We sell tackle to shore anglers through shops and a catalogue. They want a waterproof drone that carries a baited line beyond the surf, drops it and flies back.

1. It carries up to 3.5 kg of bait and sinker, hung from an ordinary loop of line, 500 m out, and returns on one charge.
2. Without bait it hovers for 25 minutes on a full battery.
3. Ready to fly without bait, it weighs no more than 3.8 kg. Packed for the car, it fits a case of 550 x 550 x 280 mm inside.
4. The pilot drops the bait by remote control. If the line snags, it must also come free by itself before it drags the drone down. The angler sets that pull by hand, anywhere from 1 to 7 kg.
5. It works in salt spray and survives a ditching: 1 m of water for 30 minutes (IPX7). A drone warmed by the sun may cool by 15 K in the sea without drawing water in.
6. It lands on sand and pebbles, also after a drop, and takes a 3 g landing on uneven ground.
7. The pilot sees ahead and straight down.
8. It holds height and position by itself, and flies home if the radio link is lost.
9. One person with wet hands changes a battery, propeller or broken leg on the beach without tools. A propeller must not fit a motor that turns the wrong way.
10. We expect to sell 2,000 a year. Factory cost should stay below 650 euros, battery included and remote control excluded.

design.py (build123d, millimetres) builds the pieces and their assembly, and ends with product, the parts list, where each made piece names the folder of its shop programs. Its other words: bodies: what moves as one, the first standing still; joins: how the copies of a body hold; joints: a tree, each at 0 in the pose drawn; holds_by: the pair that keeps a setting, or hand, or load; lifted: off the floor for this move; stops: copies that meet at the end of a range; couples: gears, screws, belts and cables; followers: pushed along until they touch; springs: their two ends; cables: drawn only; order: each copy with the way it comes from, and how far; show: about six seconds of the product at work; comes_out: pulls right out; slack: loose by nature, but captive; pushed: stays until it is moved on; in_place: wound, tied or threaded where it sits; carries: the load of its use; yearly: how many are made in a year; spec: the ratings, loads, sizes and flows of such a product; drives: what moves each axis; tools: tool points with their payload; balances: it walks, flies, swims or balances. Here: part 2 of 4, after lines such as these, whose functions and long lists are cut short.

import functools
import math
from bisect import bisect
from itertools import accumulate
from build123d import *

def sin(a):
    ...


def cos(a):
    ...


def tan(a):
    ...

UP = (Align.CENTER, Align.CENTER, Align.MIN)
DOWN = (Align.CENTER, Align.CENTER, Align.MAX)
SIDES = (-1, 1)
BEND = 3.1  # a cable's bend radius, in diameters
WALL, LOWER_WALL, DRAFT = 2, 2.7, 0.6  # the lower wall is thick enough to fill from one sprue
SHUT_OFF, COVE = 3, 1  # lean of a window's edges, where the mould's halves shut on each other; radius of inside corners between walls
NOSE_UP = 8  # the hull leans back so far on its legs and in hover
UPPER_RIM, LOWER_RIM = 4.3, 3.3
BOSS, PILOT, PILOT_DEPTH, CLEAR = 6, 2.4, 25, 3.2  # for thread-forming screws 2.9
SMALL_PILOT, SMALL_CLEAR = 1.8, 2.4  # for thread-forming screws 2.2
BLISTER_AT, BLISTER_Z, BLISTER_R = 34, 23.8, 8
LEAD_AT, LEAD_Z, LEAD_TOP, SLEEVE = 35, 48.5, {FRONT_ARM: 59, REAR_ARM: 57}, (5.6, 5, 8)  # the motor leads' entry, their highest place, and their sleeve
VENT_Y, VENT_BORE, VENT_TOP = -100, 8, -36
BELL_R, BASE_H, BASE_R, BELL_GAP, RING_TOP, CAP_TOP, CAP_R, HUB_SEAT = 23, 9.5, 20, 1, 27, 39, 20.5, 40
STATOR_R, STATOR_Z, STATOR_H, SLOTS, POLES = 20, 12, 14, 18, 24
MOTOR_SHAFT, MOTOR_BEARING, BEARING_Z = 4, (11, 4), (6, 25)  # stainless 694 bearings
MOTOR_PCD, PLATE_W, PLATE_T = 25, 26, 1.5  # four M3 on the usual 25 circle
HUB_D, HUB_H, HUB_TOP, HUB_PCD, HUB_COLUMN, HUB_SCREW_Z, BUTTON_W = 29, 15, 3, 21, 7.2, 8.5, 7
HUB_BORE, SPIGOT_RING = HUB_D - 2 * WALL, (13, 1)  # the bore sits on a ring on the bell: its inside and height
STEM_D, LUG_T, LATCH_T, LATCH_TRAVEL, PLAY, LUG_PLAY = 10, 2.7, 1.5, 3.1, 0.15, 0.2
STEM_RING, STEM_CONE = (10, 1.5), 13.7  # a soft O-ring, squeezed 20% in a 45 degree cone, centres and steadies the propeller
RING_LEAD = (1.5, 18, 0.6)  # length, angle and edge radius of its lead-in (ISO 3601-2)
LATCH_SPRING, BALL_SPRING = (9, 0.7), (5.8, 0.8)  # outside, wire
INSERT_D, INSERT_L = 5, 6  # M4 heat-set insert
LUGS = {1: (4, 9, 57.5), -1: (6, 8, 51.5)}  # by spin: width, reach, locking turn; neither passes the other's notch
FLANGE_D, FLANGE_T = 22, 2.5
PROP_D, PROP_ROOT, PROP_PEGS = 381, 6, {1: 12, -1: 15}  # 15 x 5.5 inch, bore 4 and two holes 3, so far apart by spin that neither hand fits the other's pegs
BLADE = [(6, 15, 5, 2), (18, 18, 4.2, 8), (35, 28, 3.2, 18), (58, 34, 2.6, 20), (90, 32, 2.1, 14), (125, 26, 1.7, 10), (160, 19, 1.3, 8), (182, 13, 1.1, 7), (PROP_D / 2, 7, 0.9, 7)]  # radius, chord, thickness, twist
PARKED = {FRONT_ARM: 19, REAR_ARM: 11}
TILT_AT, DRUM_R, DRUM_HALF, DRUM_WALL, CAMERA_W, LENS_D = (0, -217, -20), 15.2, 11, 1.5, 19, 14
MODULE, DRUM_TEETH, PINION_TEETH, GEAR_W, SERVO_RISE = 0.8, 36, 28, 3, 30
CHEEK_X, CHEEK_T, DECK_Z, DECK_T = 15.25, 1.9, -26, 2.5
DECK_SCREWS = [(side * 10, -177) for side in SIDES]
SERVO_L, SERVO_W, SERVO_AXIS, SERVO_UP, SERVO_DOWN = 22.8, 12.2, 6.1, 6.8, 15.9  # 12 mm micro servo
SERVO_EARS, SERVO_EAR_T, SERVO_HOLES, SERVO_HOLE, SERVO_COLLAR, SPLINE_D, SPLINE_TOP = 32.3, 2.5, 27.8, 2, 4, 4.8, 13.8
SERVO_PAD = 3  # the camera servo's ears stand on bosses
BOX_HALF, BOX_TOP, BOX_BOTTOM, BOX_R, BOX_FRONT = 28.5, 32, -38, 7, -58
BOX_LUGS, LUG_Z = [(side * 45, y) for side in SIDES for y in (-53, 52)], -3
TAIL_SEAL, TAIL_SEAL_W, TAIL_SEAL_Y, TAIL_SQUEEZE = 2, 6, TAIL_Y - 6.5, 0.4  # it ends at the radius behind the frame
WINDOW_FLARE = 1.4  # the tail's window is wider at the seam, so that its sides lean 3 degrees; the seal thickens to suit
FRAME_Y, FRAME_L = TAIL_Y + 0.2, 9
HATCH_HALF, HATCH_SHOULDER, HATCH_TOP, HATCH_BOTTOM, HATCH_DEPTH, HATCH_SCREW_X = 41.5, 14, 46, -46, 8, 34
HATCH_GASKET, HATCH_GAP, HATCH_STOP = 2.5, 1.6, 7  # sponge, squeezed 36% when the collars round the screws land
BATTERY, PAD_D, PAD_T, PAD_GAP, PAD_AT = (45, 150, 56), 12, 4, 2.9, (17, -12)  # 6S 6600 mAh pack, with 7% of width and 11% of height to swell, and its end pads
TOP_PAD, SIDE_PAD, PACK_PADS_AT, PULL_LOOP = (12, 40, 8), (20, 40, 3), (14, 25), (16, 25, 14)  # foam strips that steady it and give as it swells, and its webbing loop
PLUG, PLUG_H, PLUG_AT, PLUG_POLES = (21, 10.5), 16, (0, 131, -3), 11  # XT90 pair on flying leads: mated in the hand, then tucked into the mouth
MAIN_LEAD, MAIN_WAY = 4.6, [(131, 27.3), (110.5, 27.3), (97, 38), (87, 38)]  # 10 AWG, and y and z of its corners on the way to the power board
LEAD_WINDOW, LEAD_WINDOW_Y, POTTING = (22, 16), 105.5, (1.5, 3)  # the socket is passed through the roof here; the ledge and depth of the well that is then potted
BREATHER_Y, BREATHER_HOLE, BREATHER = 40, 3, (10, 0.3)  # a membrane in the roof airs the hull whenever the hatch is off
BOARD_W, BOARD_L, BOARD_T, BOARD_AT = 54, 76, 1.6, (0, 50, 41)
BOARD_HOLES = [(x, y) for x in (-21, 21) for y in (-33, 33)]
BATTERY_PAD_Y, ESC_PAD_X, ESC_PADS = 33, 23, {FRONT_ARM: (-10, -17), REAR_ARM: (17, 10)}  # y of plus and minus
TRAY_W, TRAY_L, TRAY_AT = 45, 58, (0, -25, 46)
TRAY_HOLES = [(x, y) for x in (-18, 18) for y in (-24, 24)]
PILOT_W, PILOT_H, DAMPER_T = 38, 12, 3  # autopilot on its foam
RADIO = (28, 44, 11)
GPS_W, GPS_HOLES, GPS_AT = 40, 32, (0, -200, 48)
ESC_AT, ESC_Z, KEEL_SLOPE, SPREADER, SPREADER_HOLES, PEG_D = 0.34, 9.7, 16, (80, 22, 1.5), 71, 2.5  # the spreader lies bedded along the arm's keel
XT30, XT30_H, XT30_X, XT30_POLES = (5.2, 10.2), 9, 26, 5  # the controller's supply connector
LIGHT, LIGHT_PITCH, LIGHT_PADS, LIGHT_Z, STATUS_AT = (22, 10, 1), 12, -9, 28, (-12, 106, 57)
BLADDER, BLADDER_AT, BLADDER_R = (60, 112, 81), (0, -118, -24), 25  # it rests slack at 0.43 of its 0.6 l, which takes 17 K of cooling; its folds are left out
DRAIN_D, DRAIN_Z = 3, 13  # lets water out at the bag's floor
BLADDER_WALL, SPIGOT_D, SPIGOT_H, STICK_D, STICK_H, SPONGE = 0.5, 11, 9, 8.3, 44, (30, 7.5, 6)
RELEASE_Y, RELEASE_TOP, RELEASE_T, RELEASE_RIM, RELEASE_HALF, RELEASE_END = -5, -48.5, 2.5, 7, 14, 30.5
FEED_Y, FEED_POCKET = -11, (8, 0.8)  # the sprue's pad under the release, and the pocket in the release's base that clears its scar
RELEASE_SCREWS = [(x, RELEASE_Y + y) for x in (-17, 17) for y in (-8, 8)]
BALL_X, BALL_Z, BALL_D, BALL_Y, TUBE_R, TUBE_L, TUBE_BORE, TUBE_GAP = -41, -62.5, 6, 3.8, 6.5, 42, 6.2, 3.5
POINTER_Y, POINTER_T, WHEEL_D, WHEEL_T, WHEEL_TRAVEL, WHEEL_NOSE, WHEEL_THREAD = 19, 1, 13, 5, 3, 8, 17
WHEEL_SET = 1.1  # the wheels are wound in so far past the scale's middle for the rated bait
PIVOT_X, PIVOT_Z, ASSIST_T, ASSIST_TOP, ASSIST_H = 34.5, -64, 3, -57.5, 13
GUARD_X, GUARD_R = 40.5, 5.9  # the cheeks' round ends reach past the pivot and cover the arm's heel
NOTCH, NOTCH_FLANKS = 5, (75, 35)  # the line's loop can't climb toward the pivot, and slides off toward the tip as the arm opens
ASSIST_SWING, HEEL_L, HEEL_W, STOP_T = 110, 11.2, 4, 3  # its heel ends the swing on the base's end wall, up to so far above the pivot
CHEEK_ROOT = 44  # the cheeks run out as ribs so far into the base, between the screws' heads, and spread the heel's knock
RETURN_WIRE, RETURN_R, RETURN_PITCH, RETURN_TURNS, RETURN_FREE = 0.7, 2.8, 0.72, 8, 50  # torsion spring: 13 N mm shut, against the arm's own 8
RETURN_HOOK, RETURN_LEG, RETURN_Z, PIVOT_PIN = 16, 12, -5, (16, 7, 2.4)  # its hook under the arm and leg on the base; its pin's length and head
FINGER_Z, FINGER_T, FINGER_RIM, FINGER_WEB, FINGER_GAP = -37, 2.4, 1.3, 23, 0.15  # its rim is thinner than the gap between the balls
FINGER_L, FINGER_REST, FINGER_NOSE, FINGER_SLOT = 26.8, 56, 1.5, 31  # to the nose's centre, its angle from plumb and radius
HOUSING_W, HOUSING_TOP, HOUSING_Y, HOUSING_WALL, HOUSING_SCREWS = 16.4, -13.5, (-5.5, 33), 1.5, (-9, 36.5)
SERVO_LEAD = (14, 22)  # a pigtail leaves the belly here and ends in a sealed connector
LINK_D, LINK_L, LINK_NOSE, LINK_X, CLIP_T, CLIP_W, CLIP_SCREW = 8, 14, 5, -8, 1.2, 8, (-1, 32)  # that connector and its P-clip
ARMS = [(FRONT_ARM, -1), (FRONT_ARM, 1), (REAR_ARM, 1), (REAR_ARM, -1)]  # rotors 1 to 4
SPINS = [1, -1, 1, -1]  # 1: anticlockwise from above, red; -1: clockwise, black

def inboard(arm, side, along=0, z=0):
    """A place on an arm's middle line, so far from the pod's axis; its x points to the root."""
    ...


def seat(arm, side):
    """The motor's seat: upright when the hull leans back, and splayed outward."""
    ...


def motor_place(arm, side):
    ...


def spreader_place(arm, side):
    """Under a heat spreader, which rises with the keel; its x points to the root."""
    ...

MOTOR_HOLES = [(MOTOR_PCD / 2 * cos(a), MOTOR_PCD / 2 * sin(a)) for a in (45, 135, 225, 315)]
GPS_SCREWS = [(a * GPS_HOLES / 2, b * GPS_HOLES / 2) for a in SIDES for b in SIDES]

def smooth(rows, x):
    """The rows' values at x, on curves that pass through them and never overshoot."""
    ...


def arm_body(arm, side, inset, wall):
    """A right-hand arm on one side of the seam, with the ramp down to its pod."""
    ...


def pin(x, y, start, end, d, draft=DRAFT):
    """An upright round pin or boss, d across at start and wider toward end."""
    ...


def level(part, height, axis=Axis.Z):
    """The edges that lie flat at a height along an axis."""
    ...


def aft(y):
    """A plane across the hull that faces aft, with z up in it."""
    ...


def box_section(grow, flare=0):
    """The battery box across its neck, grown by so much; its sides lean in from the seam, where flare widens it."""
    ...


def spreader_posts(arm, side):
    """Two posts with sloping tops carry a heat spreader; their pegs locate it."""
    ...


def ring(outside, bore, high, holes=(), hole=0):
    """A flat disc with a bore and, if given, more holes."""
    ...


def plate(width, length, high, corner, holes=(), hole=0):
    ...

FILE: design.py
def make_motor_bell():
    low, boss = BASE_H + BELL_GAP, BEARING_Z[1] + MOTOR_BEARING[1] + 0.05
    spigot, inside, top = HUB_BORE / 2 - 0.05, SPIGOT_RING[0] / 2, HUB_SEAT + SPIGOT_RING[1]
    with BuildPart() as bell:
        with BuildSketch(Plane.XZ):
            Polygon((BELL_R - 1.2, low), (BELL_R, low), (BELL_R, RING_TOP - 0.2), (BELL_R - 0.3, RING_TOP), (BELL_R, RING_TOP + 0.2), (BELL_R - 0.2, RING_TOP + 3),
                    (CAP_R + 0.2, CAP_TOP - 0.8), (CAP_R - 0.6, CAP_TOP), (spigot, CAP_TOP), (spigot, top - 0.3), (spigot - 0.3, top), (inside, top), (inside, HUB_SEAT), (0, HUB_SEAT),
                    (0, BEARING_Z[0] - 2.5), (MOTOR_SHAFT / 2, BEARING_Z[0] - 2.5), (MOTOR_SHAFT / 2, BEARING_Z[0] - 0.75), (3, BEARING_Z[0] - 0.75), (3, BEARING_Z[0] - 0.05), (MOTOR_SHAFT / 2, BEARING_Z[0] - 0.05),
                    (MOTOR_SHAFT / 2, boss), (3, boss), (3, boss + 0.5), (HUB_PCD / 2 - 2, boss + 1), (HUB_PCD / 2 - 1, HUB_SEAT - 5.5), (HUB_PCD / 2 + 3, HUB_SEAT - 5.5), (HUB_PCD / 2 + 4, CAP_TOP - 1.5), (CAP_R - 1.4, CAP_TOP - 1.5), (BELL_R - 1.2, RING_TOP), align=None)
        revolve(axis=Axis.Z)
        for turn in range(0, 360, 72):  # cooling windows in the cap's side and top
            with BuildSketch(Plane.YZ.rotated((0, 0, turn)).offset(CAP_R - 5)):
                with Locations((0, CAP_TOP - 5.2)):
                    RectangleRounded(18, 6.4, 3)
            extrude(amount=9, mode=Mode.SUBTRACT)
        with BuildSketch(Plane.XY.offset(CAP_TOP)):
            for turn in range(0, 360, 72):
                SlotArc(Edge.make_circle(CAP_R - 4, start_angle=turn - 20, end_angle=turn + 20), 3)
        extrude(amount=-3, mode=Mode.SUBTRACT)
        with Locations(*[(0, side * HUB_PCD / 2, top) for side in SIDES]):
            Cylinder(1.25, 5.5, align=DOWN, mode=Mode.SUBTRACT)
    return bell.part


def make_motor_magnets():
    with BuildPart() as magnets:
        with Locations((0, 0, STATOR_Z - 1)):
            add(ring(2 * BELL_R - 2.4, 2 * STATOR_R + 0.8, STATOR_H + 1))
        with Locations((0, 0, STATOR_Z)):
            with PolarLocations(BELL_R - 2, POLES):
                Box(3, 0.8, STATOR_H, align=UP, mode=Mode.SUBTRACT)
    return magnets.part


def make_o_ring(bore, cord):
    with BuildPart() as o_ring:
        Torus((bore + cord) / 2, cord / 2)
    return o_ring.part


def make_backing_plate():
    with BuildPart() as backing:
        add(plate(PLATE_W, PLATE_W, PLATE_T, 5, MOTOR_HOLES, 3.4))
        Hole(7)
    return backing.part


# ---- Push-and-twist coupling; z = 0 on the bell, the buttons along x

CEILING = HUB_H - HUB_TOP
LUG_LOW = CEILING - LUG_T  # the spring presses the latch on the stem, and so the lugs on the ceiling, with 8 N
LATCH_LOW = LUG_LOW - LATCH_T
FLANGE_Z = HUB_H + LUG_PLAY  # room to press the lugs off the ceiling while they are twisted

HUB_SCREWS = [(0, side * HUB_PCD / 2) for side in SIDES]


def button_slots():
    with BuildPart() as slots:
        with BuildSketch():
            Rectangle(HUB_D + 2, BUTTON_W + 1.4)
        extrude(amount=CEILING, taper=SHUT_OFF)
    return slots.part


def make_hub(spin):
    width, reach, _ = LUGS[spin]
    with BuildPart() as hub:
        Cone(HUB_D / 2, HUB_D / 2 - HUB_H * tan(1), HUB_H, align=UP)
        fillet(hub.edges().sort_by(Axis.Z)[-1], 0.5)
        Cone(HUB_BORE / 2, HUB_BORE / 2 - CEILING * tan(1), CEILING, align=UP, mode=Mode.SUBTRACT)
        add([pin(x, y, SPIGOT_RING[1], CEILING + 1, HUB_COLUMN - 0.25) for x, y in HUB_SCREWS])
        add(button_slots(), mode=Mode.SUBTRACT)
        with BuildSketch(Plane.XY.offset(CEILING)):  # way in for stem and lugs
            RectangleRounded(2 * (reach + PLAY), width + 2 * PLAY, 0.5)
            Circle(STEM_D / 2 + PLAY)
        extrude(amount=HUB_TOP, mode=Mode.SUBTRACT)
        with Locations((0, 0, HUB_H)):  # seat of the stem's O-ring
            Cone(STEM_D / 2, STEM_CONE / 2, (STEM_CONE - STEM_D) / 2, align=DOWN, mode=Mode.SUBTRACT)
        add([pin(x, y, HUB_SCREW_Z, HUB_H + 1, 4.8).fuse(pin(x, y, -1, HUB_H, 2.6)) for x, y in HUB_SCREWS], mode=Mode.SUBTRACT)
    return hub.part


def make_latch(spin):
    """Its two keys rise behind the lugs once these are twisted home."""
    width, reach, turn = LUGS[spin]
    with BuildSketch() as wings:
        Circle(HUB_D / 2 - WALL - 0.4)
        Rectangle(HUB_D, HUB_PCD - HUB_COLUMN - 0.4, mode=Mode.INTERSECT)
    with BuildPart() as button:
        with BuildSketch(Plane.XY.offset(LATCH_LOW)) as waist:
            RectangleRounded(4, BUTTON_W, 1.6)
        extrude(waist.sketch, amount=CEILING - LATCH_LOW - 0.5, taper=1)
        extrude(waist.sketch, amount=-2.6, taper=1)
        fillet(button.faces().filter_by(Axis.Z).edges(), 1.3)
    with BuildPart() as latch:
        with BuildSketch(Plane.XY.offset(LATCH_LOW)):
            add(wings.sketch)
        extrude(amount=LATCH_T)
        with BuildSketch(Plane.XY.offset(LATCH_LOW + LATCH_T)):
            add(wings.sketch)
            Circle(STEM_D / 2 + 2 * PLAY, mode=Mode.SUBTRACT)
            Rectangle(HUB_D, width + 2 * PLAY, rotation=-spin * turn, mode=Mode.SUBTRACT)
            for side in SIDES:
                with Locations((spin * side * 2, side * STEM_D)):
                    Rectangle(9, 2 * STEM_D - BUTTON_W, mode=Mode.SUBTRACT)
                with Locations((-spin * side * 2, side * STEM_D)):
                    Rectangle(3, 2 * STEM_D, mode=Mode.SUBTRACT)
        extrude(amount=LUG_T - 0.3)
        with GridLocations(HUB_D - 2, 0, 2, 1):
            add(button.part)
        add(pin(0, 0, LATCH_TRAVEL, LATCH_LOW, LATCH_SPRING[0] + 3.4).cut(pin(0, 0, LATCH_LOW, 0, LATCH_SPRING[0] + 0.5)))  # guides the spring and ends the travel
    return latch.part


def lug_windows(spin):
    with BuildPart() as windows:  # through the flange over the lugs
        with BuildSketch(Plane.XY.offset(CEILING)):
            Rectangle(2 * LUGS[spin][1] + 0.4, LUGS[spin][0] + 0.4)
        extrude(amount=FLANGE_Z + FLANGE_T - CEILING, taper=-SHUT_OFF)
    return windows.part


def ring_lead(half, top):
    """Half the outline of the stem or its lugs, with the rounded lead-in over which the O-ring is stretched."""
    length, angle, radius = RING_LEAD
    with BuildSketch() as outline:
        Polygon((0, LUG_LOW), (half - length * tan(angle), LUG_LOW), (half, LUG_LOW + length), (half, top), (0, top), align=None)
        fillet([v for v in outline.vertices() if v.X > 1 and v.Y < CEILING - 1], radius)
    return outline.sketch


def make_adapter(spin):
    width, reach, _ = LUGS[spin]
    top = FLANGE_Z + FLANGE_T
    with BuildPart() as stem:
        with BuildSketch(Plane.XZ):
            add(ring_lead(STEM_D / 2, top))
        revolve(axis=Axis.Z)
    with BuildPart() as lugs:
        with BuildSketch(Plane.XZ):
            add(ring_lead(reach, CEILING))
            mirror(about=Plane.YZ)
        extrude(amount=width / 2, both=True)
        fillet([e for e in lugs.faces().filter_by(Axis.Y).edges() if e not in level(lugs, CEILING)], 0.5)
    with BuildPart() as adapter:
        with BuildSketch(Plane.XY.offset(FLANGE_Z)):
            Circle(FLANGE_D / 2)
        extrude(amount=FLANGE_T)
        add(lug_windows(spin), mode=Mode.SUBTRACT)
        add([stem.part, lugs.part])
        with Locations(*[(0, side * PROP_PEGS[spin] / 2, top) for side in SIDES]):  # pegs that drive the propeller
            Cylinder(1.45, 3, align=UP)
        with Locations((0, 0, top)):
            Hole(INSERT_D / 2, INSERT_L + 1)
    return adapter.part


def make_propeller(spin):
    """Two blades along x."""
    sections = []
    for k in range(25):
        r = BLADE[0][0] + (PROP_D / 2 - BLADE[0][0]) * k / 24
        chord, thick, twist = smooth(BLADE, r)
        foil = [(0.4, 0), (0.32, 0.45), (0.08, 0.75), (-0.28, 0.55), (-0.6, 0.05), (-0.28, 0), (0.08, -0.2), (0.32, -0.3)]
        place = Pos(r, 0, PROP_ROOT / 2 + r / 100) * Rot(spin * twist, 0, 0)
        sections.append(Wire([Edge.make_spline([(place * Pos(0, spin * u * chord, (v - 0.25) * thick)).position for u, v in foil], periodic=True, parameters=list(range(9)))]))
    blade = Solid.make_loft(sections)
    with BuildPart() as propeller:
        Cylinder(FLANGE_D / 2, PROP_ROOT, align=UP)
        with PolarLocations(0, 2):
            add(blade)
        Hole(2.05)
        with PolarLocations(PROP_PEGS[spin] / 2, 2, 90 - spin * LUGS[spin][2]):
            Hole(1.5)
    return propeller.part


# ---- Servos and camera

def serration(grow=0):
    """The servo's 21-tooth output spline."""
    with BuildSketch() as teeth:
        Polygon(*[((r := SPLINE_D / 2 + grow - 0.2 * (k % 2)) * cos(k * 180 / 21), r * sin(k * 180 / 21)) for k in range(42)], align=None)
    return teeth.sketch


SERVO_MID = SERVO_AXIS - SERVO_L / 2


def make_servo_case():
    """z = 0 under the ears, the output along z, the longer end toward -x."""
    with BuildPart() as case:
        with BuildSketch(Plane.XY.offset(-SERVO_DOWN)):
            with Locations((SERVO_MID, 0)):
                RectangleRounded(SERVO_L, SERVO_W, 0.6)
        extrude(amount=SERVO_UP + SERVO_DOWN)
        with Locations((SERVO_MID, 0, 0)):
            add(plate(SERVO_EARS, SERVO_W, SERVO_EAR_T, 1, [(side * SERVO_HOLES / 2, 0) for side in SIDES], SERVO_HOLE))
        with BuildSketch(Plane.XY.offset(SERVO_UP)):
            Circle(5.8)
            with Locations((-6.6, 0)):
                Circle(2.8)
        extrude(amount=SERVO_COLLAR)
        with Locations((0, 0, SERVO_UP + SERVO_COLLAR)):
            Hole(SPLINE_D / 2 + 0.1, 2)
    return case.part


def make_servo_output():
    with BuildPart() as output:
        with BuildSketch(Plane.XY.offset(SPLINE_TOP)):
            add(serration())
        extrude(amount=-3)
        with Locations((0, 0, SPLINE_TOP - 3)):
            Cylinder(SPLINE_D / 2, 1.95, align=DOWN)
        with Locations((0, 0, SPLINE_TOP)):
            Hole(1, 4.5)
    return output.part


def gear(teeth, turn):
    """Involute teeth, 20 degrees, with 0.1 of backlash; the first stands at turn."""
    pitch = MODULE * teeth / 2
    base, root, tip = pitch * cos(20), pitch - 1.25 * MODULE, pitch + MODULE
    involute = lambda r: math.degrees(math.tan(a := math.acos(min(base / r, 1))) - a)
    half = lambda r: math.degrees((math.pi * MODULE / 2 - 0.1) / 2 / pitch) + involute(pitch) - involute(r)
    spot = lambda r, middle, way: (r * cos(middle + way * half(r)), r * sin(middle + way * half(r)))
    with BuildSketch() as wheel:
        with BuildLine():
            for k in range(teeth):
                middle = turn + k * 360 / teeth
                for way in SIDES:
                    ThreePointArc(*(spot(r, middle, way) for r in (root, pitch, tip)))
                Line(spot(tip, middle, -1), spot(tip, middle, 1))
                Line(spot(root, middle, 1), spot(root, middle + 360 / teeth, -1))
        make_face()
    return wheel.sketch


GEAR_X = DRUM_HALF + 0.3
GEAR_APART = MODULE * (DRUM_TEETH + PINION_TEETH) / 2
PINION_AT = (GEAR_X + 1.3, TILT_AT[1] + GEAR_APART * cos(SERVO_RISE), TILT_AT[2] + GEAR_APART * sin(SERVO_RISE))  # top of the servo's spline
SERVO_WALL_X = PINION_AT[0] - SPLINE_TOP
HORN_T, HORN_SOCKET, BEARING_SEAT, DRUM_LEAD = 1.7, 2.6, 5.95, 11.4


def lens_way():
    """The opening for the lens; its end leans, where the mould's halves shut on each other."""
    return Solid.make_cylinder(LENS_D / 2 + 0.05, DRUM_R + 2, Plane.YZ).split(Plane((DRUM_R + 1, 0, 0), z_dir=(-1, 0, -tan(SHUT_OFF))))


def make_drum(geared):
    """Half of the drum round the camera; z along the tilt axis, the lens toward +x."""
    with BuildPart() as drum:
        Cone(DRUM_R, DRUM_R - DRUM_HALF * tan(DRAFT), DRUM_HALF, align=UP)
        Cone(DRUM_R - DRUM_WALL, DRUM_R - DRUM_WALL - 0.12, CAMERA_W / 2, align=UP, mode=Mode.SUBTRACT)
        fillet(level(drum, CAMERA_W / 2), DRUM_WALL / 2)
        add(lens_way(), mode=Mode.SUBTRACT)
        add(pin(0, 0, CHEEK_X - 0.5, DRUM_HALF, 5))
        with Locations((0, 0, CHEEK_X)):  # bears on the bearing's inner ring only
            Cylinder(1.65, 0.5, align=DOWN)
        if geared:
            with BuildSketch(Plane.XY.offset(DRUM_HALF)):
                add(gear(DRUM_TEETH, 180 + SERVO_RISE - NOSE_UP))
                Circle(MODULE * DRUM_TEETH / 2 - 2.5, mode=Mode.SUBTRACT)
            extrude(amount=GEAR_W)
        else:
            with Locations((0, DRUM_LEAD, 0)):  # for the camera's lead
                Hole(1.5)
        fillet([e for e in level(drum, DRUM_HALF) if e.is_closed and 2 < e.radius < DRUM_R - 1], DRUM_WALL / 2)  # roots of boss and gear
        Hole(1.1)
    return drum.part


def make_pinion():
    """z = 0 on top of the servo's spline."""
    with BuildPart() as pinion:
        with BuildSketch(Plane.XY.offset(HORN_T)):
            add(gear(PINION_TEETH, 180 / PINION_TEETH))
        extrude(amount=-GEAR_W)
        with Locations((0, 0, -HORN_SOCKET)):
            Cylinder(4, HORN_SOCKET, align=UP)
        extrude(serration(0.02), amount=-HORN_SOCKET, mode=Mode.SUBTRACT)
        Hole(1.1)
    return pinion.part


def make_camera():
    """z along the tilt axis, the lens toward +x."""
    with BuildPart() as camera:
        with BuildSketch(Plane.YZ.offset(-9)):
            RectangleRounded(CAMERA_W, CAMERA_W, 1.5)
        extrude(amount=12)
        with BuildSketch():
            Polygon((3, 0), (3, LENS_D / 2), (DRUM_R, LENS_D / 2), (DRUM_R + 0.6, LENS_D / 2 - 0.6), (DRUM_R + 0.6, 5.2), (DRUM_R - 0.4, 2.6), (DRUM_R + 0.2, 2), (DRUM_R + 0.5, 0), align=None)
        revolve(axis=Axis.X)
        with Locations(Pos(0, 0, CAMERA_W / 2), Rot(180, 0, 0) * Pos(0, 0, CAMERA_W / 2)):
            Cylinder(1, 4.8, align=DOWN, mode=Mode.SUBTRACT)
    return camera.part


def make_gimbal_bearing():
    with BuildPart() as bearing:
        Cylinder(3, CHEEK_T + 0.6, align=UP)
        with Locations((0, 0, CHEEK_T)):
            Cylinder(3.6, 0.6, align=UP)
        Hole(1.02)
    return bearing.part


def servo_openings():
    """The camera servo's window and screw holes in the bracket's wall."""
    with BuildPart() as openings:
        with BuildSketch(Plane.YZ.offset(SERVO_WALL_X + 1)):
            with Locations((PINION_AT[1], PINION_AT[2] - SERVO_MID)):
                with Locations((-1, 0)):
                    Rectangle(SERVO_W + 2.5, SERVO_L + 0.5)
                with GridLocations(0, SERVO_HOLES, 1, 2):
                    Circle(0.4 * SERVO_HOLE)
        extrude(amount=-6 - SERVO_PAD)
    return openings.part


def boss_window():
    """A hole in the deck, through which the mould reaches under the servo's bosses."""
    with BuildPart() as window:
        with BuildSketch(Plane.XY.offset(DECK_Z)):
            with Locations((SERVO_WALL_X - SERVO_PAD, PINION_AT[1])):
                Rectangle(SERVO_PAD + 0.9, 5.8, align=(Align.MIN, Align.CENTER))
        extrude(amount=TILT_AT[2] + 0.5 - DECK_Z, taper=SHUT_OFF)
    return window.part


def make_gimbal_bracket(bored=True):
    """A deck with two cheeks for the drum and a wall for the servo, in the hull's frame."""
    (_, y, z), top = TILT_AT, DECK_Z + DECK_T
    front, back, middle = y + DRUM_R + 1.5, DECK_SCREWS[0][1] + 5, PINION_AT[2] - SERVO_MID
    with BuildPart() as cheek:
        with BuildSketch(Plane.YZ):
            Polygon((y - 6.1, DECK_Z), (back - 2, DECK_Z), (back - 10, z), (y + 13, z), (y + 4, z + 4.4), (y - 5.95, z), align=None)
            with Locations((y, z)):
                Circle(5.9)
        extrude(amount=CHEEK_X + 4)
        lean = (z - DECK_Z) * tan(DRAFT)
        with BuildSketch(Plane.XZ):
            Polygon((CHEEK_X, DECK_Z), (CHEEK_X + CHEEK_T + lean, DECK_Z), (CHEEK_X + CHEEK_T - lean, z + 6), (CHEEK_X + 2 * lean, z + 6), align=None)
        extrude(amount=-y + 10, mode=Mode.INTERSECT)
    with BuildPart() as bracket:
        with BuildSketch(Plane.XY.offset(DECK_Z)):
            with Locations((0, (front + back) / 2)):
                Rectangle(2 * CHEEK_X + 2, back - front)
            with Locations(*DECK_SCREWS):
                Circle(CLEAR / 2, mode=Mode.SUBTRACT)
        extrude(amount=DECK_T)
        add([cheek.part, cheek.part.mirror(Plane.YZ)])
        with BuildSketch(Plane.XY.offset(top)):
            with Locations((SERVO_WALL_X - SERVO_PAD - 3.3, front)):
                Rectangle(4.3, 18, align=(Align.MIN, Align.MIN))
        extrude(amount=middle + SERVO_EARS / 2 + 1 - top, taper=DRAFT)
        with Locations((SERVO_WALL_X - SERVO_PAD, front, z + 0.5)):
            Box(2, 20, 50, align=(Align.MIN, Align.MIN, Align.MIN), mode=Mode.SUBTRACT)
        with BuildSketch(Plane.YZ.offset(SERVO_WALL_X)):  # bosses for the servo's ears
            with Locations((PINION_AT[1], middle)):
                with GridLocations(0, SERVO_HOLES, 1, 2):
                    Circle(2.1)
        extrude(amount=-SERVO_PAD, taper=-1)
        add([servo_openings(), boss_window()], mode=Mode.SUBTRACT)
        if bored:
            with Locations(Pos(TILT_AT) * Rot(0, 90, 0)):
                Cylinder(BEARING_SEAT / 2, 50, mode=Mode.SUBTRACT)
    return bracket.part


# ---- Battery box and hatch

MOUTH_Y = FRAME_Y + FRAME_L
BOX_DRAFT = 0.55
BATTERY_Y = BOX_FRONT + WALL + 0.6 + PAD_GAP
ROOF = Pos(0, MOUTH_Y, BOX_TOP) * Rot(BOX_DRAFT, 0, 0)  # the roof's outside falls toward the front
FLOOR = Pos(0, MOUTH_Y, BOX_BOTTOM + WALL) * Rot(-BOX_DRAFT, 0, 0)
HATCH_SCREWS = [(side * HATCH_SCREW_X, 0) for side in SIDES]


def hatch_outline(inset=0):
    with BuildSketch() as outline:
        with BuildLine():
            ThreePointArc((HATCH_HALF - 1, HATCH_SHOULDER), (0, HATCH_TOP), (1 - HATCH_HALF, HATCH_SHOULDER))
            Polyline((1 - HATCH_HALF, HATCH_SHOULDER), (-HATCH_HALF, 0), (3.5 - HATCH_HALF, HATCH_BOTTOM), (HATCH_HALF - 3.5, HATCH_BOTTOM), (HATCH_HALF, 0), (HATCH_HALF - 1, HATCH_SHOULDER))
        make_face()
        fillet([v for v in outline.vertices() if abs(v.Y) > 1], 14)
        if inset:
            offset(amount=-inset, kind=Kind.INTERSECTION)
    return outline.sketch


def battery_room():
    with BuildPart() as room:
        with BuildSketch(aft(MOUTH_Y)):
            add(box_section(-WALL))
        extrude(amount=BATTERY_Y - PAD_GAP - MOUTH_Y, taper=BOX_DRAFT)
        fillet(room.faces().sort_by(Axis.Y)[0].edges(), COVE)
    return room.part


def potting_well():
    """The window for the main leads in the roof, and the well above it."""
    with BuildPart() as well:
        with BuildSketch(Plane.XY.offset(BOX_TOP)):
            with Locations((0, LEAD_WINDOW_Y)):
                RectangleRounded(*(v + 2 * POTTING[0] for v in LEAD_WINDOW), 3.3)
        extrude(amount=POTTING[1])
        with BuildSketch(Plane.XY.offset(BOX_TOP)):
            with Locations((0, LEAD_WINDOW_Y)):
                RectangleRounded(*LEAD_WINDOW, 2)
        extrude(amount=-WALL - 0.5)
    return well.part


def make_potting():
    """In the hull's frame; the two main leads pass through it aslant."""
    with BuildPart() as potting:
        add(potting_well())
        for side in SIDES:
            with BuildLine() as lead:
                FilletPolyline(*((side * PLUG_POLES / 2, *corner) for corner in MAIN_WAY), radius=BEND * MAIN_LEAD)
            with BuildSketch(Plane(lead.line @ 0, z_dir=lead.line % 0)):
                Circle(MAIN_LEAD / 2)
            sweep(path=lead.line, mode=Mode.SUBTRACT)
    return potting.part


def make_battery_box():
    """In the hull's frame: a blind tube with the hatch's frame, four lugs, and bosses on its roof for boards and tray."""
    with BuildPart() as frame:
        with BuildSketch(aft(MOUTH_Y)):
            add(hatch_outline())
        extrude(amount=-FRAME_L - 1)
        for side in SIDES:
            split(bisect_by=Plane((0, FRAME_Y, 0), z_dir=(0, 1, -side * tan(DRAFT))))
    with BuildPart() as pockets:  # the frame is cored out between its two walls
        with BuildSketch(aft(MOUTH_Y)):
            add(hatch_outline(WALL))
        extrude(amount=2.5 - FRAME_L, taper=DRAFT)
        for inside in (box_section(0), Face.make_rect(2 * HATCH_HALF, INSERT_D + 3.4)):
            with BuildSketch(aft(MOUTH_Y)):
                add(inside)
            extrude(amount=-FRAME_L, taper=-DRAFT, mode=Mode.SUBTRACT)
        fillet(level(pockets, FRAME_Y + 2.5, Axis.Y), COVE)
    with BuildPart() as box:
        with BuildSketch(aft(MOUTH_Y)):
            add(box_section(0))
        extrude(amount=BOX_FRONT - MOUTH_Y - 1, taper=BOX_DRAFT)
        for side in SIDES:
            split(bisect_by=Plane((0, BOX_FRONT, 0), z_dir=(0, 1, -side * tan(1))))
        fillet([e for e in box.edges() if e.center().Y < BOX_FRONT + 1 and abs(e.center().Z) > 1], COVE + WALL)
        add(frame.part)
        fillet(box.edges(Select.NEW), COVE)
        for x, y in BOX_LUGS:
            with BuildSketch(Plane.XY.offset(LUG_Z)):
                with Locations((x - math.copysign(9, x), y)):
                    SlotOverall(26, 8)
                with Locations((x, y)):
                    Circle(CLEAR / 2, mode=Mode.SUBTRACT)
            extrude(amount=-LUG_Z)
            with BuildSketch():  # gusset
                with Locations((math.copysign(BOX_HALF + 4, x), y)):
                    Rectangle(18, 1.8)
            gusset = extrude(amount=14, taper=DRAFT, mode=Mode.PRIVATE)
            add(gusset.split(Plane((math.copysign(abs(x) - 5, x), y, 0), z_dir=(-math.copysign(1, x), 0, -1))))
        for (x0, y0, z), holes in ((BOARD_AT, BOARD_HOLES), (TRAY_AT, TRAY_HOLES)):
            add([pin(x0 + x, y0 + y, z, BOX_TOP - 3.5, BOSS).cut(pin(x0 + x, y0 + y, BOX_TOP - 0.3, z + 1, PILOT - 0.2)) for x, y in holes])
        with BuildSketch(Plane.XY.offset(BOX_TOP + POTTING[1])):  # well for the potting round the main leads
            with Locations((0, LEAD_WINDOW_Y)):
                RectangleRounded(*(v + 2 * POTTING[0] + 3.4 for v in LEAD_WINDOW), 5)
        extrude(amount=-POTTING[1] - 1, taper=-DRAFT)
        add([potting_well(), battery_room(), pockets.part, pin(0, BREATHER_Y, BOX_TOP - 2 * WALL, BOX_TOP, BREATHER_HOLE, 0)], mode=Mode.SUBTRACT)
        with Locations(aft(MOUTH_Y)):
            with Locations(*HATCH_SCREWS):
                Cylinder(INSERT_D / 2, INSERT_L + 1, align=DOWN, mode=Mode.SUBTRACT)
    return box.part


def make_tail_seal():
    neck = -(MOUTH_Y - TAIL_SEAL_Y - TAIL_SEAL_W / 2) * tan(BOX_DRAFT)
    with BuildPart() as seal:
        with BuildSketch():
            add(box_section(neck + TAIL_SEAL, WINDOW_FLARE * TAIL_SEAL / (TAIL_SEAL - TAIL_SQUEEZE)))
            add(box_section(neck - 0.2), mode=Mode.SUBTRACT)
        extrude(amount=TAIL_SEAL_W)
    return seal.part


def make_hatch_gasket():
    with BuildPart() as gasket:
        with BuildSketch():
            add(hatch_outline())
            add(box_section(-WALL + 0.2), mode=Mode.SUBTRACT)
            with Locations(*HATCH_SCREWS):
                Circle(HATCH_STOP / 2 + 0.1, mode=Mode.SUBTRACT)
        extrude(amount=HATCH_GASKET)
    return gasket.part


HATCH_SEAT = 3
POST_L = MOUTH_Y + HATCH_GAP - BATTERY_Y - BATTERY[1] - PAD_GAP


def make_hatch():
    """A dished lid, z outward; two posts press the battery onto its pads."""
    inner = HATCH_DEPTH - WALL
    with BuildPart() as room:
        with BuildSketch():
            add(hatch_outline(WALL))
        extrude(amount=1.2)
        extrude(room.faces().sort_by(Axis.Z)[-1], amount=inner - 1.2, taper=50)
        fillet(level(room, inner), WALL)
        with BuildSketch():  # a rib all round the mouth presses the gasket
            add(box_section(0))
        extrude(amount=inner + 1, taper=-DRAFT, mode=Mode.SUBTRACT)
        fillet([e for e in room.edges(Select.NEW) if e.bounding_box().min.Z > WALL], COVE)
        with BuildSketch():
            add(box_section(-WALL + 0.2))
        recess = extrude(amount=inner - 1, taper=DRAFT, mode=Mode.PRIVATE)
        add(recess.fillet(COVE, level(recess, inner - 1)))
        add([pin(x, y, -1, inner + 1, 17) for x, y in HATCH_SCREWS], mode=Mode.SUBTRACT)
    with BuildPart() as hatch:
        with BuildSketch():
            add(hatch_outline())
        extrude(amount=WALL)
        extrude(hatch.faces().sort_by(Axis.Z)[-1], amount=inner, taper=50)
        with BuildSketch(Plane.XY.offset(HATCH_DEPTH - 0.5)):  # curved grip between the screws, ridge and pip
            SlotArc(Edge.make_three_point_arc((-25, -5), (0, -13), (25, -5)), 7)
            with Locations((0, 0)):
                SlotOverall(70, 1.4, rotation=90)
            with Locations((0, 28)):
                Circle(2.5)
        extrude(amount=1.5)
        add([pin(x, y, -HATCH_GAP, 0, HATCH_STOP) for x, y in HATCH_SCREWS])
        add([pin(x, y, HATCH_SEAT, HATCH_DEPTH + 2, 12.6, 3).fuse(pin(x, y, -HATCH_GAP, HATCH_SEAT + 1, 4.4, 0)) for x, y in HATCH_SCREWS], mode=Mode.SUBTRACT)
        add(room.part, mode=Mode.SUBTRACT)
        add([pin(side * PAD_AT[0], PAD_AT[1], -POST_L, inner, PAD_D - 2).cut(pin(side * PAD_AT[0], PAD_AT[1], inner - 1, -POST_L - 1, PAD_D - 6)) for side in SIDES])
        fillet([e for e in level(hatch, inner - 1) if e.is_closed and e.radius > PAD_D / 3], COVE)  # the posts' roots
    return hatch.part


def make_thumb_screw():
    with BuildPart() as screw:
        with Locations((0, 0, 5)):
            Cylinder(5.5, 4, align=UP)
            chamfer(screw.edges().filter_by(GeomType.CIRCLE), 0.4)
            with PolarLocations(5.6, 20):
                Cylinder(0.45, 4, align=UP, mode=Mode.SUBTRACT)
        Cylinder(4, 5, align=UP)
        Cylinder(2, 10, align=DOWN)
    return screw.part


def make_battery():
    """z = 0 under it, y = 0 at its front."""
    with BuildPart() as battery:
        Box(*BATTERY, align=(Align.CENTER, Align.MIN, Align.MIN))
        fillet(battery.edges().filter_by(Axis.Y), 5)
        fillet(battery.faces().filter_by(Axis.Y).edges(), 1.5)
        width, reach, high = PULL_LOOP
        with BuildSketch(Plane.YZ):
            with Locations((BATTERY[1], BATTERY[2] - high / 2 - 3)):
                SlotOverall(2 * reach, high)
                SlotOverall(2 * reach - 2, high - 2, mode=Mode.SUBTRACT)
        extrude(amount=width / 2, both=True)
    return battery.part


def make_battery_pad():
    return ring(PAD_D, 0, PAD_T)


def make_top_pad():
    return plate(*TOP_PAD, 3)


def make_side_pad():
    return plate(*SIDE_PAD, 3)


def make_socket(section, high, wall):
    """The shrouded half of an XT connector; z = 0 on its mouth, the leads toward +z."""
    with BuildPart() as socket:
        add(plate(*section, high, 2 * wall))
        add(plate(*(v - 2 * wall for v in section), 0.4 * high + 3 * wall, wall), mode=Mode.SUBTRACT)
    return socket.part

def make_plug(section, high, wall):
    """Its other half, the leads toward -z; the nose is a tight fit in the socket."""
    with BuildPart() as plug:
        with Locations((0, 0, -high)):
            add(plate(*section, high, 2 * wall))
        add(plate(*(v - 2 * wall + 0.04 for v in section), 0.4 * high + 2 * wall, wall))
    return plug.part


# ---- Electronics

def make_power_board():
    with BuildPart() as board:
        add(plate(BOARD_W, BOARD_L, BOARD_T, 3, BOARD_HOLES, CLEAR))
        with Locations(*[(side * PLUG_POLES / 2, BATTERY_PAD_Y) for side in SIDES]):  # for the heavy leads
            Hole(2.2)
        with Locations(*[(side * ESC_PAD_X, y) for arm, side in ARMS for y in ESC_PADS[arm]]):
            Hole(1.5)
    return board.part


LIGHT_HOLE = (LIGHT[0] / 2 - 4.5, 0)


def make_light_board():
    return plate(*LIGHT, 1.5, [LIGHT_HOLE], CLEAR)


def make_tray():
    with BuildPart() as tray:
        add(plate(TRAY_W, TRAY_L, WALL, 3, TRAY_HOLES, CLEAR))
        with BuildSketch(Plane.XY.offset(WALL)):  # a rim that locates the autopilot's foam
            RectangleRounded(PILOT_W + 3.5, PILOT_W + 3.5, 3)
            RectangleRounded(PILOT_W + 0.5, PILOT_W + 0.5, 1.5, mode=Mode.SUBTRACT)
        extrude(amount=2)
    return tray.part


def make_damper():
    return plate(PILOT_W, PILOT_W, DAMPER_T, 2)


def make_radio_pad():
    return plate(RADIO[0], RADIO[1], 1, 2)


def cased(width, length, high, ports):
    """A module in a case, with a row of sockets in each end."""
    with BuildPart() as module:
        add(plate(width, length, high, 3))
        chamfer(module.faces().sort_by(Axis.Z)[-1].edges(), 1.2)
        with Locations((0, 0, high / 2)):
            with GridLocations(9, length, ports, 2):
                Box(7.5, 5, 4, mode=Mode.SUBTRACT)
    return module.part


def make_autopilot():
    return cased(PILOT_W, PILOT_W, PILOT_H, 3)


def make_radio():
    return cased(*RADIO, 2)


def make_navigation_module():
    """z = 0 on top of its board: patch antenna above, shielded receiver and compass below."""
    with BuildPart() as module:
        with Locations((0, 0, -BOARD_T)):
            add(plate(GPS_W, GPS_W, BOARD_T, 3, GPS_SCREWS, CLEAR))
            Box(16, 20, 3, align=DOWN)
            with Locations((0, GPS_W / 2 - 3)):
                Box(10, 5, 4, align=DOWN)
        add(plate(24, 24, 4, 2))
    return module.part


def make_heat_spreader():
    return plate(*SPREADER, 6, [(side * SPREADER_HOLES / 2, 0) for side in SIDES], 3.4)


def make_bedding(arm, side):
    """Heat-conducting compound between a spreader and the arm's keel, whose outside lies in the propeller's wash; in the hull's frame."""
    keel = arm_body(arm, -1, LOWER_RIM, LOWER_WALL)
    with BuildPart() as bedding:
        with BuildSketch(Plane(spreader_place(arm, side))):
            RectangleRounded(*SPREADER[:2], 6)
        extrude(amount=-10)
        add(keel if side > 0 else keel.mirror(Plane.YZ), mode=Mode.INTERSECT)
        add(spreader_posts(arm, side), mode=Mode.SUBTRACT)
    return bedding.part


ESC_TOP = 2.5 + BOARD_T  # of its board
XT30_MOUTH = Pos(XT30_X, 0, ESC_TOP + XT30_H) * Rot(180, 0, 0)


def make_speed_controller():
    """Heat plate underneath, capacitors and the supply's socket toward +x."""
    with BuildPart() as controller:
        Box(36, 19, 2.5, align=UP)
        with Locations((3, 0, 2.5)):
            add(plate(54, 21, BOARD_T, 1.5))
        with Locations((-8, 0, ESC_TOP)):
            with GridLocations(7, 6.5, 2, 3):
                Box(5.5, 5, 1.2, align=UP)
        with Locations(*[Pos(12, side * 4.6, ESC_TOP + 3.8) * Rot(0, 90, 0) for side in SIDES]):
            Cylinder(4, 16)
        with Locations(XT30_MOUTH):
            add(make_socket(XT30, XT30_H, 0.6))
    return controller.part


# ---- Pressure bladder

def make_bladder():
    """z = 0 under the bag; its neck points down."""
    neck = (0, VENT_Y - BLADDER_AT[1])
    low = VENT_TOP + 1.5 - BLADDER_AT[2]
    with BuildPart() as air:
        with Locations((0, 0, BLADDER_WALL)):
            Box(*(v - 2 * BLADDER_WALL for v in BLADDER), align=UP)
        fillet(air.edges(), BLADDER_R - BLADDER_WALL)
    with BuildPart() as bladder:
        Box(*BLADDER, align=UP)
        fillet(bladder.edges(), BLADDER_R)
        add(pin(*neck, low, 5, SPIGOT_D + 1.6, 0))
        add([air.part, pin(*neck, low - 1, 6, SPIGOT_D - 0.2, 0)], mode=Mode.SUBTRACT)
    return bladder.part


def spigot_bore(end):
    return pin(0, 0, 1.5 + SPIGOT_H, end, VENT_BORE - 2.9)


def make_bladder_spigot(drilled=True):
    """z = 0 on the hull's socket; its hollow stick carries the sponges and lets the air in."""
    with BuildPart() as spigot:
        add(pin(0, 0, -7, 0, VENT_BORE - 0.05))
        Cylinder(SPIGOT_D / 2 + 1.5, 1.5, align=UP)
        add(pin(0, 0, 1.5 + SPIGOT_H, 1, SPIGOT_D - 0.2))
        add(pin(0, 0, 1.5 + SPIGOT_H + STICK_H, SPIGOT_H, STICK_D))
        add([spigot_bore(-8), spigot_bore(2 * STICK_H)], mode=Mode.SUBTRACT)
        if drilled:
            with Locations(Pos(0, 0, DRAIN_Z) * Rot(90, 0, 0)):
                Cylinder(DRAIN_D / 2, SPIGOT_D, mode=Mode.SUBTRACT)
    return spigot.part


def make_sponge():
    return ring(*SPONGE)


def make_cable_tie():
    with BuildPart() as tie:
        add(ring(SPIGOT_D + 3.4, SPIGOT_D + 1.4, 2.5))
        with Locations((SPIGOT_D / 2 + 3, 0, 0)):
            Box(4, 4.5, 3.5, align=UP)
    return tie.part


# ---- Line release; x and z as in the hull, y = 0 in the gap between the balls

RELEASE_SERVO_Y = SPLINE_TOP + HORN_T - FINGER_T / 2  # underside of the servo's ears
EAR_RIBS = (RELEASE_SERVO_Y - SERVO_EAR_T - 1, RELEASE_SERVO_Y + 1)
SPRING_Y = BALL_Y + math.sqrt(BALL_D ** 2 / 4 - (BALL_SPRING[0] / 2 - BALL_SPRING[1]) ** 2)
TAP_DEPTH, PIN_SEAT = WHEEL_THREAD + 0.5, 4
SHOULDER = (GUARD_X + 6.2, PIVOT_Z + 4)  # widest place of the pivot's cheeks
POINTER_SET = POINTER_Y - WHEEL_SET


def tube_bore(side, tapped):
    """Cone that keeps the ball in, bore for ball and spring, and the tension wheel's thread."""
    cone = lambda y: BALL_D / 2 / cos(30) - (BALL_Y - y) * tan(30)
    with BuildPart() as bore:
        with BuildSketch():
            wide = BALL_Y - (BALL_D / 2 / cos(30) - TUBE_BORE / 2) / tan(30)
            mouth, start = 4 if tapped else 3.4, TUBE_L - TAP_DEPTH
            Polygon((0, 1), (cone(1), 1), (TUBE_BORE / 2, wide), (TUBE_BORE / 2 + 0.17, start - 2.5), (3.4, start - 2.5), (3.4, start), *([(mouth, start)] * tapped), (mouth, TUBE_L + 1), (0, TUBE_L + 1), align=None)
        revolve(axis=Axis.Y)
    return bore.part.rotate(Axis.Z, 90 - 90 * side).translate((BALL_X, 0, BALL_Z))


def make_release_base(machined=True):
    left, right, under, floor = BALL_X - HOUSING_W / 2, BALL_X + HOUSING_W / 2, RELEASE_TOP - RELEASE_T, BALL_Z + TUBE_R - 0.9
    with BuildPart() as cheeks:
        with BuildSketch(Plane.XZ):
            Polygon((RELEASE_END - CHEEK_ROOT, RELEASE_TOP), (PIVOT_X - 2, PIVOT_Z - GUARD_R), (GUARD_X + 5.95, PIVOT_Z), SHOULDER, (RELEASE_END, RELEASE_TOP), align=None)
            with Locations(((PIVOT_X + GUARD_X) / 2, PIVOT_Z)):
                SlotCenterToCenter(GUARD_X - PIVOT_X, 2 * GUARD_R)
        extrude(amount=6, both=True)
        with BuildSketch(Plane.XY.offset(RELEASE_TOP)):
            with GridLocations(0, TUBE_GAP + 2.7, 1, 2):
                Rectangle(4 * PIVOT_X, 3)
        extrude(amount=-20, taper=DRAFT, mode=Mode.INTERSECT)
    with BuildPart() as base:
        with BuildSketch(Plane.XY.offset(RELEASE_TOP)):
            with Locations(((left + RELEASE_END) / 2, 0)):
                RectangleRounded(RELEASE_END - left, 2 * RELEASE_HALF, 2)
        extrude(amount=-RELEASE_RIM, taper=1)
        with BuildSketch(Plane.XY.offset(under)):
            with Locations(((right + RELEASE_END) / 2 - 1.5, 0)):
                RectangleRounded(RELEASE_END - right - 2, 2 * RELEASE_HALF - 4.5, 1.5)
        extrude(amount=-RELEASE_RIM, taper=-1, mode=Mode.SUBTRACT)
        fillet(level(base, under), COVE)
        with BuildSketch(Plane.XY.offset(RELEASE_TOP)):  # seat of the servo housing
            with Locations((BALL_X, (HOUSING_SCREWS[1] + 4) / 2)):
                RectangleRounded(HOUSING_W, HOUSING_SCREWS[1] + 4, 3)
        extrude(amount=-RELEASE_T)
        with BuildSketch(Plane.XZ):  # the two ball tubes
            Polygon(*[(BALL_X + u * (TUBE_R + (z - BALL_Z) * tan(1)), z) for u, z in ((1, BALL_Z), (1, RELEASE_TOP), (-1, RELEASE_TOP), (-1, BALL_Z))], align=None)
            with Locations((BALL_X, BALL_Z)):
                Circle(TUBE_R)
        extrude(amount=TUBE_L, both=True)
        ribs = [-TUBE_L + 1, HOUSING_SCREWS[0], -TUBE_GAP / 2 - 1, TUBE_GAP / 2 + 1, *EAR_RIBS, TUBE_L - 1]
        with BuildSketch(Plane.XY.offset(RELEASE_TOP)) as pockets:  # cored out above the bores
            for a, b in zip(ribs, ribs[1:]):
                a, b = a + (2.1 if a in HOUSING_SCREWS else 0.9), b - (2.1 if b in HOUSING_SCREWS else 0.9)
                if a * b > 0:
                    with Locations((BALL_X, (a + b) / 2)):
                        Rectangle(2 * TUBE_R - 3.6, b - a)
            with Locations((BALL_X, HOUSING_SCREWS[1] + 2)):  # boss for the housing's rear screw
                SlotCenterToCenter(4, 4.4, rotation=90, mode=Mode.SUBTRACT)
            fillet([v for v in pockets.vertices() if abs(v.X - BALL_X) > TUBE_R - 2 or v.Y > TUBE_L - 2], COVE + 0.2)
        extrude(amount=floor - RELEASE_TOP, taper=1, mode=Mode.SUBTRACT)
        fillet(level(base, floor), COVE - 0.1)
        with BuildSketch(Plane.XY.offset(RELEASE_TOP)):  # the servo stands on these, its ear between them
            with Locations(*[(BALL_X, y) for y in EAR_RIBS]):
                Rectangle(2 * TUBE_R - 2, 1.8)
        extrude(amount=FINGER_Z - SERVO_AXIS - RELEASE_TOP, taper=DRAFT)
        with BuildSketch(Plane.XY.offset(RELEASE_TOP)):  # gap for finger and arm
            with Locations((BALL_X - TUBE_R + 2, 0)):
                Rectangle(FINGER_SLOT, TUBE_GAP - 0.3, align=(Align.MIN, Align.CENTER))
        extrude(amount=-25, taper=-DRAFT, mode=Mode.SUBTRACT)
        with BuildSketch(Plane.XY.offset(RELEASE_TOP - 4)):
            with Locations((BALL_X - TUBE_R, 0)):
                Rectangle(8, TUBE_GAP - 0.3 + 8 * tan(DRAFT))
        extrude(amount=-21, taper=-DRAFT, mode=Mode.SUBTRACT)
        add(cheeks.part)
        with BuildSketch(Plane.XY.offset(RELEASE_TOP)):  # the end wall runs down between the cheeks: the shut arm stops under it, the open arm's heel on its face
            with Locations((RELEASE_END, 0)):
                Rectangle(STOP_T, TUBE_GAP + 1, align=(Align.MAX, Align.CENTER))
        extrude(amount=ASSIST_TOP - RELEASE_TOP, taper=1)
        add([tube_bore(side, machined) for side in SIDES], mode=Mode.SUBTRACT)
        for side in SIDES:  # the pointer's slot and its scale
            with BuildSketch(Plane.XY.offset(BALL_Z - 2)):
                with Locations((BALL_X, side * (POINTER_Y + POINTER_T / 2))):
                    Rectangle(1.8, 2 * WHEEL_TRAVEL + POINTER_T + 0.2)
            extrude(amount=-TUBE_R, taper=-1, mode=Mode.SUBTRACT)
            with Locations((BALL_X + 2, side * (POINTER_Y + POINTER_T / 2), BALL_Z - TUBE_R + 0.7)):
                with GridLocations(0, WHEEL_TRAVEL / 2, 1, 5):
                    Box(3, 0.5, 2, align=DOWN, mode=Mode.SUBTRACT)
        pocket = pin(0, FEED_Y - RELEASE_Y, RELEASE_TOP - FEED_POCKET[1], RELEASE_TOP + 1, FEED_POCKET[0])
        add(pocket.fillet(COVE / 2, level(pocket, RELEASE_TOP - FEED_POCKET[1])), mode=Mode.SUBTRACT)
        add([pin(x, y - RELEASE_Y, RELEASE_TOP + 1, under - 1, CLEAR, 0) for x, y in RELEASE_SCREWS], mode=Mode.SUBTRACT)
        add([pin(BALL_X, y, RELEASE_TOP + 1, RELEASE_TOP - 8, SMALL_PILOT, 0) for y in HOUSING_SCREWS], mode=Mode.SUBTRACT)
        if machined:
            with Locations(Pos(PIVOT_X, 0, PIVOT_Z) * Rot(90, 0, 0)):
                Cylinder(PIN_SEAT / 2, 20, mode=Mode.SUBTRACT)
    return base.part


def housing_notches():
    """Ways out of the housing for the finger and the servo's lead."""
    with BuildPart() as notches:
        for y, width, high in ((0, FINGER_T + 2, 11), (SERVO_LEAD[1] - RELEASE_Y, 4.3, 4.5)):
            with BuildSketch(Plane.XY.offset(RELEASE_TOP)):
                with Locations((BALL_X + HOUSING_W / 2, y)):
                    Rectangle(6, width)
            extrude(amount=high, taper=SHUT_OFF)
    return notches.part


def make_servo_housing():
    middle, length, high = (BALL_X, sum(HOUSING_Y) / 2), HOUSING_Y[1] - HOUSING_Y[0], HOUSING_TOP - RELEASE_TOP
    with BuildPart() as room:
        with BuildSketch(Plane.XY.offset(RELEASE_TOP)):
            with Locations(middle):
                RectangleRounded(HOUSING_W - 2 * HOUSING_WALL, length - 2 * HOUSING_WALL, 1.2)
        extrude(amount=high - HOUSING_WALL, taper=DRAFT)
        with BuildSketch(Plane.XY.offset(HOUSING_TOP - 1)):  # two ribs hold the servo down, its ear between them
            with Locations(*[(BALL_X, y) for y in EAR_RIBS]):
                Rectangle(HOUSING_W - 2, 1.8)
        extrude(amount=FINGER_Z + SERVO_L - SERVO_AXIS - HOUSING_TOP + 1, taper=DRAFT, mode=Mode.SUBTRACT)
        fillet(level(room, HOUSING_TOP - HOUSING_WALL), HOUSING_WALL / 2)
    with BuildPart() as housing:
        with BuildSketch(Plane.XY.offset(RELEASE_TOP)):
            with Locations(middle):
                RectangleRounded(HOUSING_W, length, 2.5)
        extrude(amount=high, taper=DRAFT)
        fillet(housing.faces().sort_by(Axis.Z)[-1].edges(), 1.5)
        with BuildSketch(Plane.XY.offset(RELEASE_TOP)):  # ears for its screws
            with Locations(middle):
                SlotCenterToCenter(HOUSING_SCREWS[1] - HOUSING_SCREWS[0], 7, rotation=90)
            with Locations(*[(BALL_X, y) for y in HOUSING_SCREWS]):
                Circle(SMALL_CLEAR / 2, mode=Mode.SUBTRACT)
        extrude(amount=WALL)
        add([room.part, housing_notches()], mode=Mode.SUBTRACT)
    return housing.part


def make_finger():
    """z = 0 on top of the servo's spline, x plumb down. A cam: its sole rolls on the arm right over the balls, where it has most
    leverage while they hold hardest, and its nose then follows the arm through them."""
    reach, nose = FINGER_Z - ASSIST_TOP - FINGER_GAP, Vector(FINGER_L, 0).rotate(Axis.Z, FINGER_REST)
    sole = ((reach - nose.X) ** 2 + nose.Y ** 2 - FINGER_NOSE ** 2) / (2 * (reach - nose.X - FINGER_NOSE))
    centre = Vector(reach - sole, 0)
    toe, heel = centre + (nose - centre).normalized() * sole, centre + Vector(sole, 0).rotate(Axis.Z, 2.5)
    with BuildSketch() as outline:
        with BuildLine():
            RadiusArc(heel, toe, -sole)
            Polyline(toe, nose, nose + Vector(FINGER_NOSE, 0).rotate(Axis.Z, 150), (9.6, 13.4), (5.8, 8.1), (0, 3.2), (3, -2), (13.2, 9.9), (14.6, 10.6), (17.8, 3), heel)
        make_face()
        Circle(4)
        with Locations(nose):
            Circle(FINGER_NOSE)
    with BuildPart() as finger:
        with BuildSketch(Plane.XY.offset(HORN_T - FINGER_T / 2)):
            add(outline.sketch)
        extrude(amount=FINGER_RIM / 2, both=True)
        with BuildSketch(Plane.XY.offset(HORN_T)):
            add(outline.sketch)
            Circle(FINGER_WEB, mode=Mode.INTERSECT)
        extrude(amount=-FINGER_T)
        with Locations((0, 0, -HORN_SOCKET)):
            Cylinder(4, HORN_SOCKET, align=UP)
        extrude(serration(0.02), amount=-HORN_SOCKET, mode=Mode.SUBTRACT)
        Hole(1.1)
    return finger.part


def make_assisting_arm():
    """Flat, its pivot at the origin. The line's loop lies in the notch; the tip lies on the balls; the heel, swung up, lies flat on the base's end wall."""
    half, tip, notch = ASSIST_H / 2, BALL_X - 3.5 - PIVOT_X, -PIVOT_X
    seat_z = BALL_Z + math.sqrt(BALL_D ** 2 / 4 - (BALL_Y - ASSIST_T / 2) ** 2) - PIVOT_Z
    steep, gentle = (1 + NOTCH / tan(flank) for flank in NOTCH_FLANKS)
    wall = RELEASE_END - PIVOT_X - (RELEASE_TOP - PIVOT_Z) * tan(1)
    heel = [tuple(Vector(wall + x + z * tan(1), z).rotate(Axis.Z, -ASSIST_SWING))[:2] for x, z in ((HEEL_W, HEEL_L), (0, HEEL_L), (0, 0))]
    with BuildPart() as arm:
        with BuildSketch() as outline:
            Polygon((half - 1, -half), *heel, (0, half), (notch + steep, half), (notch + 1, half - NOTCH), (notch - 1, half - NOTCH), (notch - gentle, half),
                    (tip, half), (tip, seat_z), (tip + 7, seat_z), (tip + 9, -half), align=None)
            Circle(half)
            fillet([v for v in outline.vertices() if v.X < notch + steep + 1 or 1 < v.Y < half - 1], 1)
            Circle(PIN_SEAT / 2 + 0.2, mode=Mode.SUBTRACT)
        extrude(amount=ASSIST_T)
    return arm.part


def return_path():
    """The return spring about the pivot: its leg's tip on the base, where the coil begins and ends, its hook's corner under the arm, and the degrees wound."""
    tip = Vector(RELEASE_END - PIVOT_X + RETURN_WIRE / 2 - 0.1, RETURN_LEG)
    corner = Vector(-RETURN_HOOK, -(ASSIST_H + RETURN_WIRE) / 2)
    begin, end = (math.degrees(math.atan2(p.Y, p.X) + way * math.acos(RETURN_R / p.length)) for p, way in ((tip, 1), (corner, -1)))
    wound = (end - begin) % 360 + 360 * RETURN_TURNS
    low = RETURN_Z - RETURN_PITCH * wound / 360
    return tip + Vector(0, 0, low), Vector(RETURN_R, 0, low).rotate(Axis.Z, begin), Vector(RETURN_R, 0, RETURN_Z).rotate(Axis.Z, end), corner + Vector(0, 0, RETURN_Z), wound


def make_return_spring():
    (tip, begin, end, corner, _), coil = return_path(), RETURN_WIRE + 0.1
    with BuildPart() as spring:
        with Locations((0, 0, begin.Z - coil / 2)):  # the close-wound coils
            add(ring(2 * RETURN_R + coil, 2 * RETURN_R - coil, end.Z - begin.Z + coil))
        with BuildSketch(Plane(tip, z_dir=begin - tip)):
            Circle(RETURN_WIRE / 2)
        extrude(amount=(begin - tip).length)
        with BuildLine() as hook:
            FilletPolyline(end, corner, (corner.X, corner.Y, ASSIST_T), radius=RETURN_R)
        with BuildSketch(Plane(end, z_dir=corner - end)):
            Circle(RETURN_WIRE / 2)
        sweep(path=hook.line)
    return spring.part


def make_ball():
    with BuildPart() as ball:
        Sphere(BALL_D / 2)
    return ball.part


def make_pointer():
    with BuildPart() as pointer:
        with BuildSketch():
            Circle(BALL_D / 2)
            Rectangle(TUBE_R + 0.5, 1.2, align=(Align.MIN, Align.CENTER))
        extrude(amount=POINTER_T)
    return pointer.part


def make_tension_wheel():
    """z = 0 on its nose; M8 thread, knurled head."""
    head = WHEEL_NOSE + WHEEL_THREAD
    with BuildPart() as wheel:
        with BuildSketch(Plane.XZ):
            Polygon((0, 0), (2.6, 0), (2.9, 0.3), (2.9, WHEEL_NOSE), (3.2, WHEEL_NOSE), (4, WHEEL_NOSE + 0.8), (4, head - 2.5), (3.1, head - 2.5), (3.1, head),
                    (WHEEL_D / 2 - 0.5, head), (WHEEL_D / 2, head + 0.5), (WHEEL_D / 2, head + WHEEL_T - 0.5), (WHEEL_D / 2 - 0.5, head + WHEEL_T), (0, head + WHEEL_T), align=None)
        revolve(axis=Axis.Z)
    return wheel.part


def make_pivot_pin():
    """z = 0 under its head, which keeps the return spring on."""
    length, head_d, head_h = PIVOT_PIN
    with BuildPart() as dowel:
        Cylinder(head_d / 2, head_h, align=DOWN)
        fillet(dowel.edges().sort_by(Axis.Z)[0], 0.8 * head_h)
        Cylinder(PIN_SEAT / 2 + 0.02, length, align=UP)  # three ridges, 4.25 over them, bite into both cheeks
        chamfer(dowel.edges().sort_by(Axis.Z)[-1], 0.3)
    return dowel.part


# ---- Where everything lies, in the hull's frame

def turned(x_dir, z_dir, at):
    return Plane(at, x_dir=x_dir, z_dir=z_dir).location


FLIP = Rot(180, 0, 0)
MOTORS = [motor_place(arm, side) for arm, side in ARMS]
HUBS = [seat(arm, side) * Rot(0, 0, -90 - side * PARKED[arm]) * Pos(0, 0, HUB_SEAT) for arm, side in ARMS]
ADAPTERS = [hub * Rot(0, 0, -spin * LUGS[spin][2]) for hub, spin in zip(HUBS, SPINS)]
PROP_Z = FLANGE_Z + FLANGE_T
RELEASE = Pos(0, RELEASE_Y, 0)
RELEASE_SERVO = RELEASE * turned((0, 0, -1), (0, -1, 0), (BALL_X, RELEASE_SERVO_Y, FINGER_Z))
LINKS = [turned((0, 1, 0), (side, 0, 0), (LINK_X, SERVO_LEAD[1], RELEASE_TOP - LINK_D / 2 - CLIP_T)) for side in SIDES]  # the servo's plug, the hull's socket
TUBES = [RELEASE * turned((0, 0, -1), (0, side, 0), (BALL_X, 0, BALL_Z)) for side in SIDES]
PIVOT = RELEASE * turned((1, 0, 0), (0, -1, 0), (PIVOT_X, 0, PIVOT_Z))
DRUMS = [turned((0, -cos(NOSE_UP), -sin(NOSE_UP)), (side, 0, 0), TILT_AT) for side in SIDES]
CAMERA_SERVO = turned((0, 0, -1), (1, 0, 0), (SERVO_WALL_X, *PINION_AT[1:]))
PINION = turned((0, -cos(SERVO_RISE), -sin(SERVO_RISE)), (1, 0, 0), (SERVO_WALL_X, *PINION_AT[1:]))
HATCH = aft(MOUTH_Y + HATCH_GAP).location
BATTERY_PLACE = FLOOR * Pos(0, BATTERY_Y - MOUTH_Y - (PAD_AT[1] - BOX_BOTTOM - WALL) * tan(BOX_DRAFT), 0)
BATTERY_PLUG = Pos(PLUG_AT)
RADIO_PLACE = ROOF * Pos(0, TRAY_AT[1] - MOUTH_Y, 0)
SPREADERS = [spreader_place(arm, side) for arm, side in ARMS]
CONTROLLERS = [place * Pos(0, 0, SPREADER[2]) for place in SPREADERS]
LEAD_ENTRIES = [inboard(arm, side, LEAD_AT, LEAD_Z) for arm, side in ARMS]
LEAD_EXITS = [(motor * Pos(BASE_R + 0.5, 0, 5)).position for motor in MOTORS]
SLEEVES = [turned(None, inboard(arm, side, LEAD_AT, LEAD_TOP[arm]).position - start, start) for (arm, side), start in zip(ARMS, LEAD_EXITS)]
LIGHTS = [*(inboard(arm, side, BLISTER_AT + LIGHT_PITCH - LIGHT_HOLE[0], LIGHT_Z + LIGHT[2]) * FLIP for arm, side in ARMS),
          Pos(STATUS_AT) * Rot(0, 0, 180) * Pos(-LIGHT_HOLE[0], 0, -LIGHT[2])]
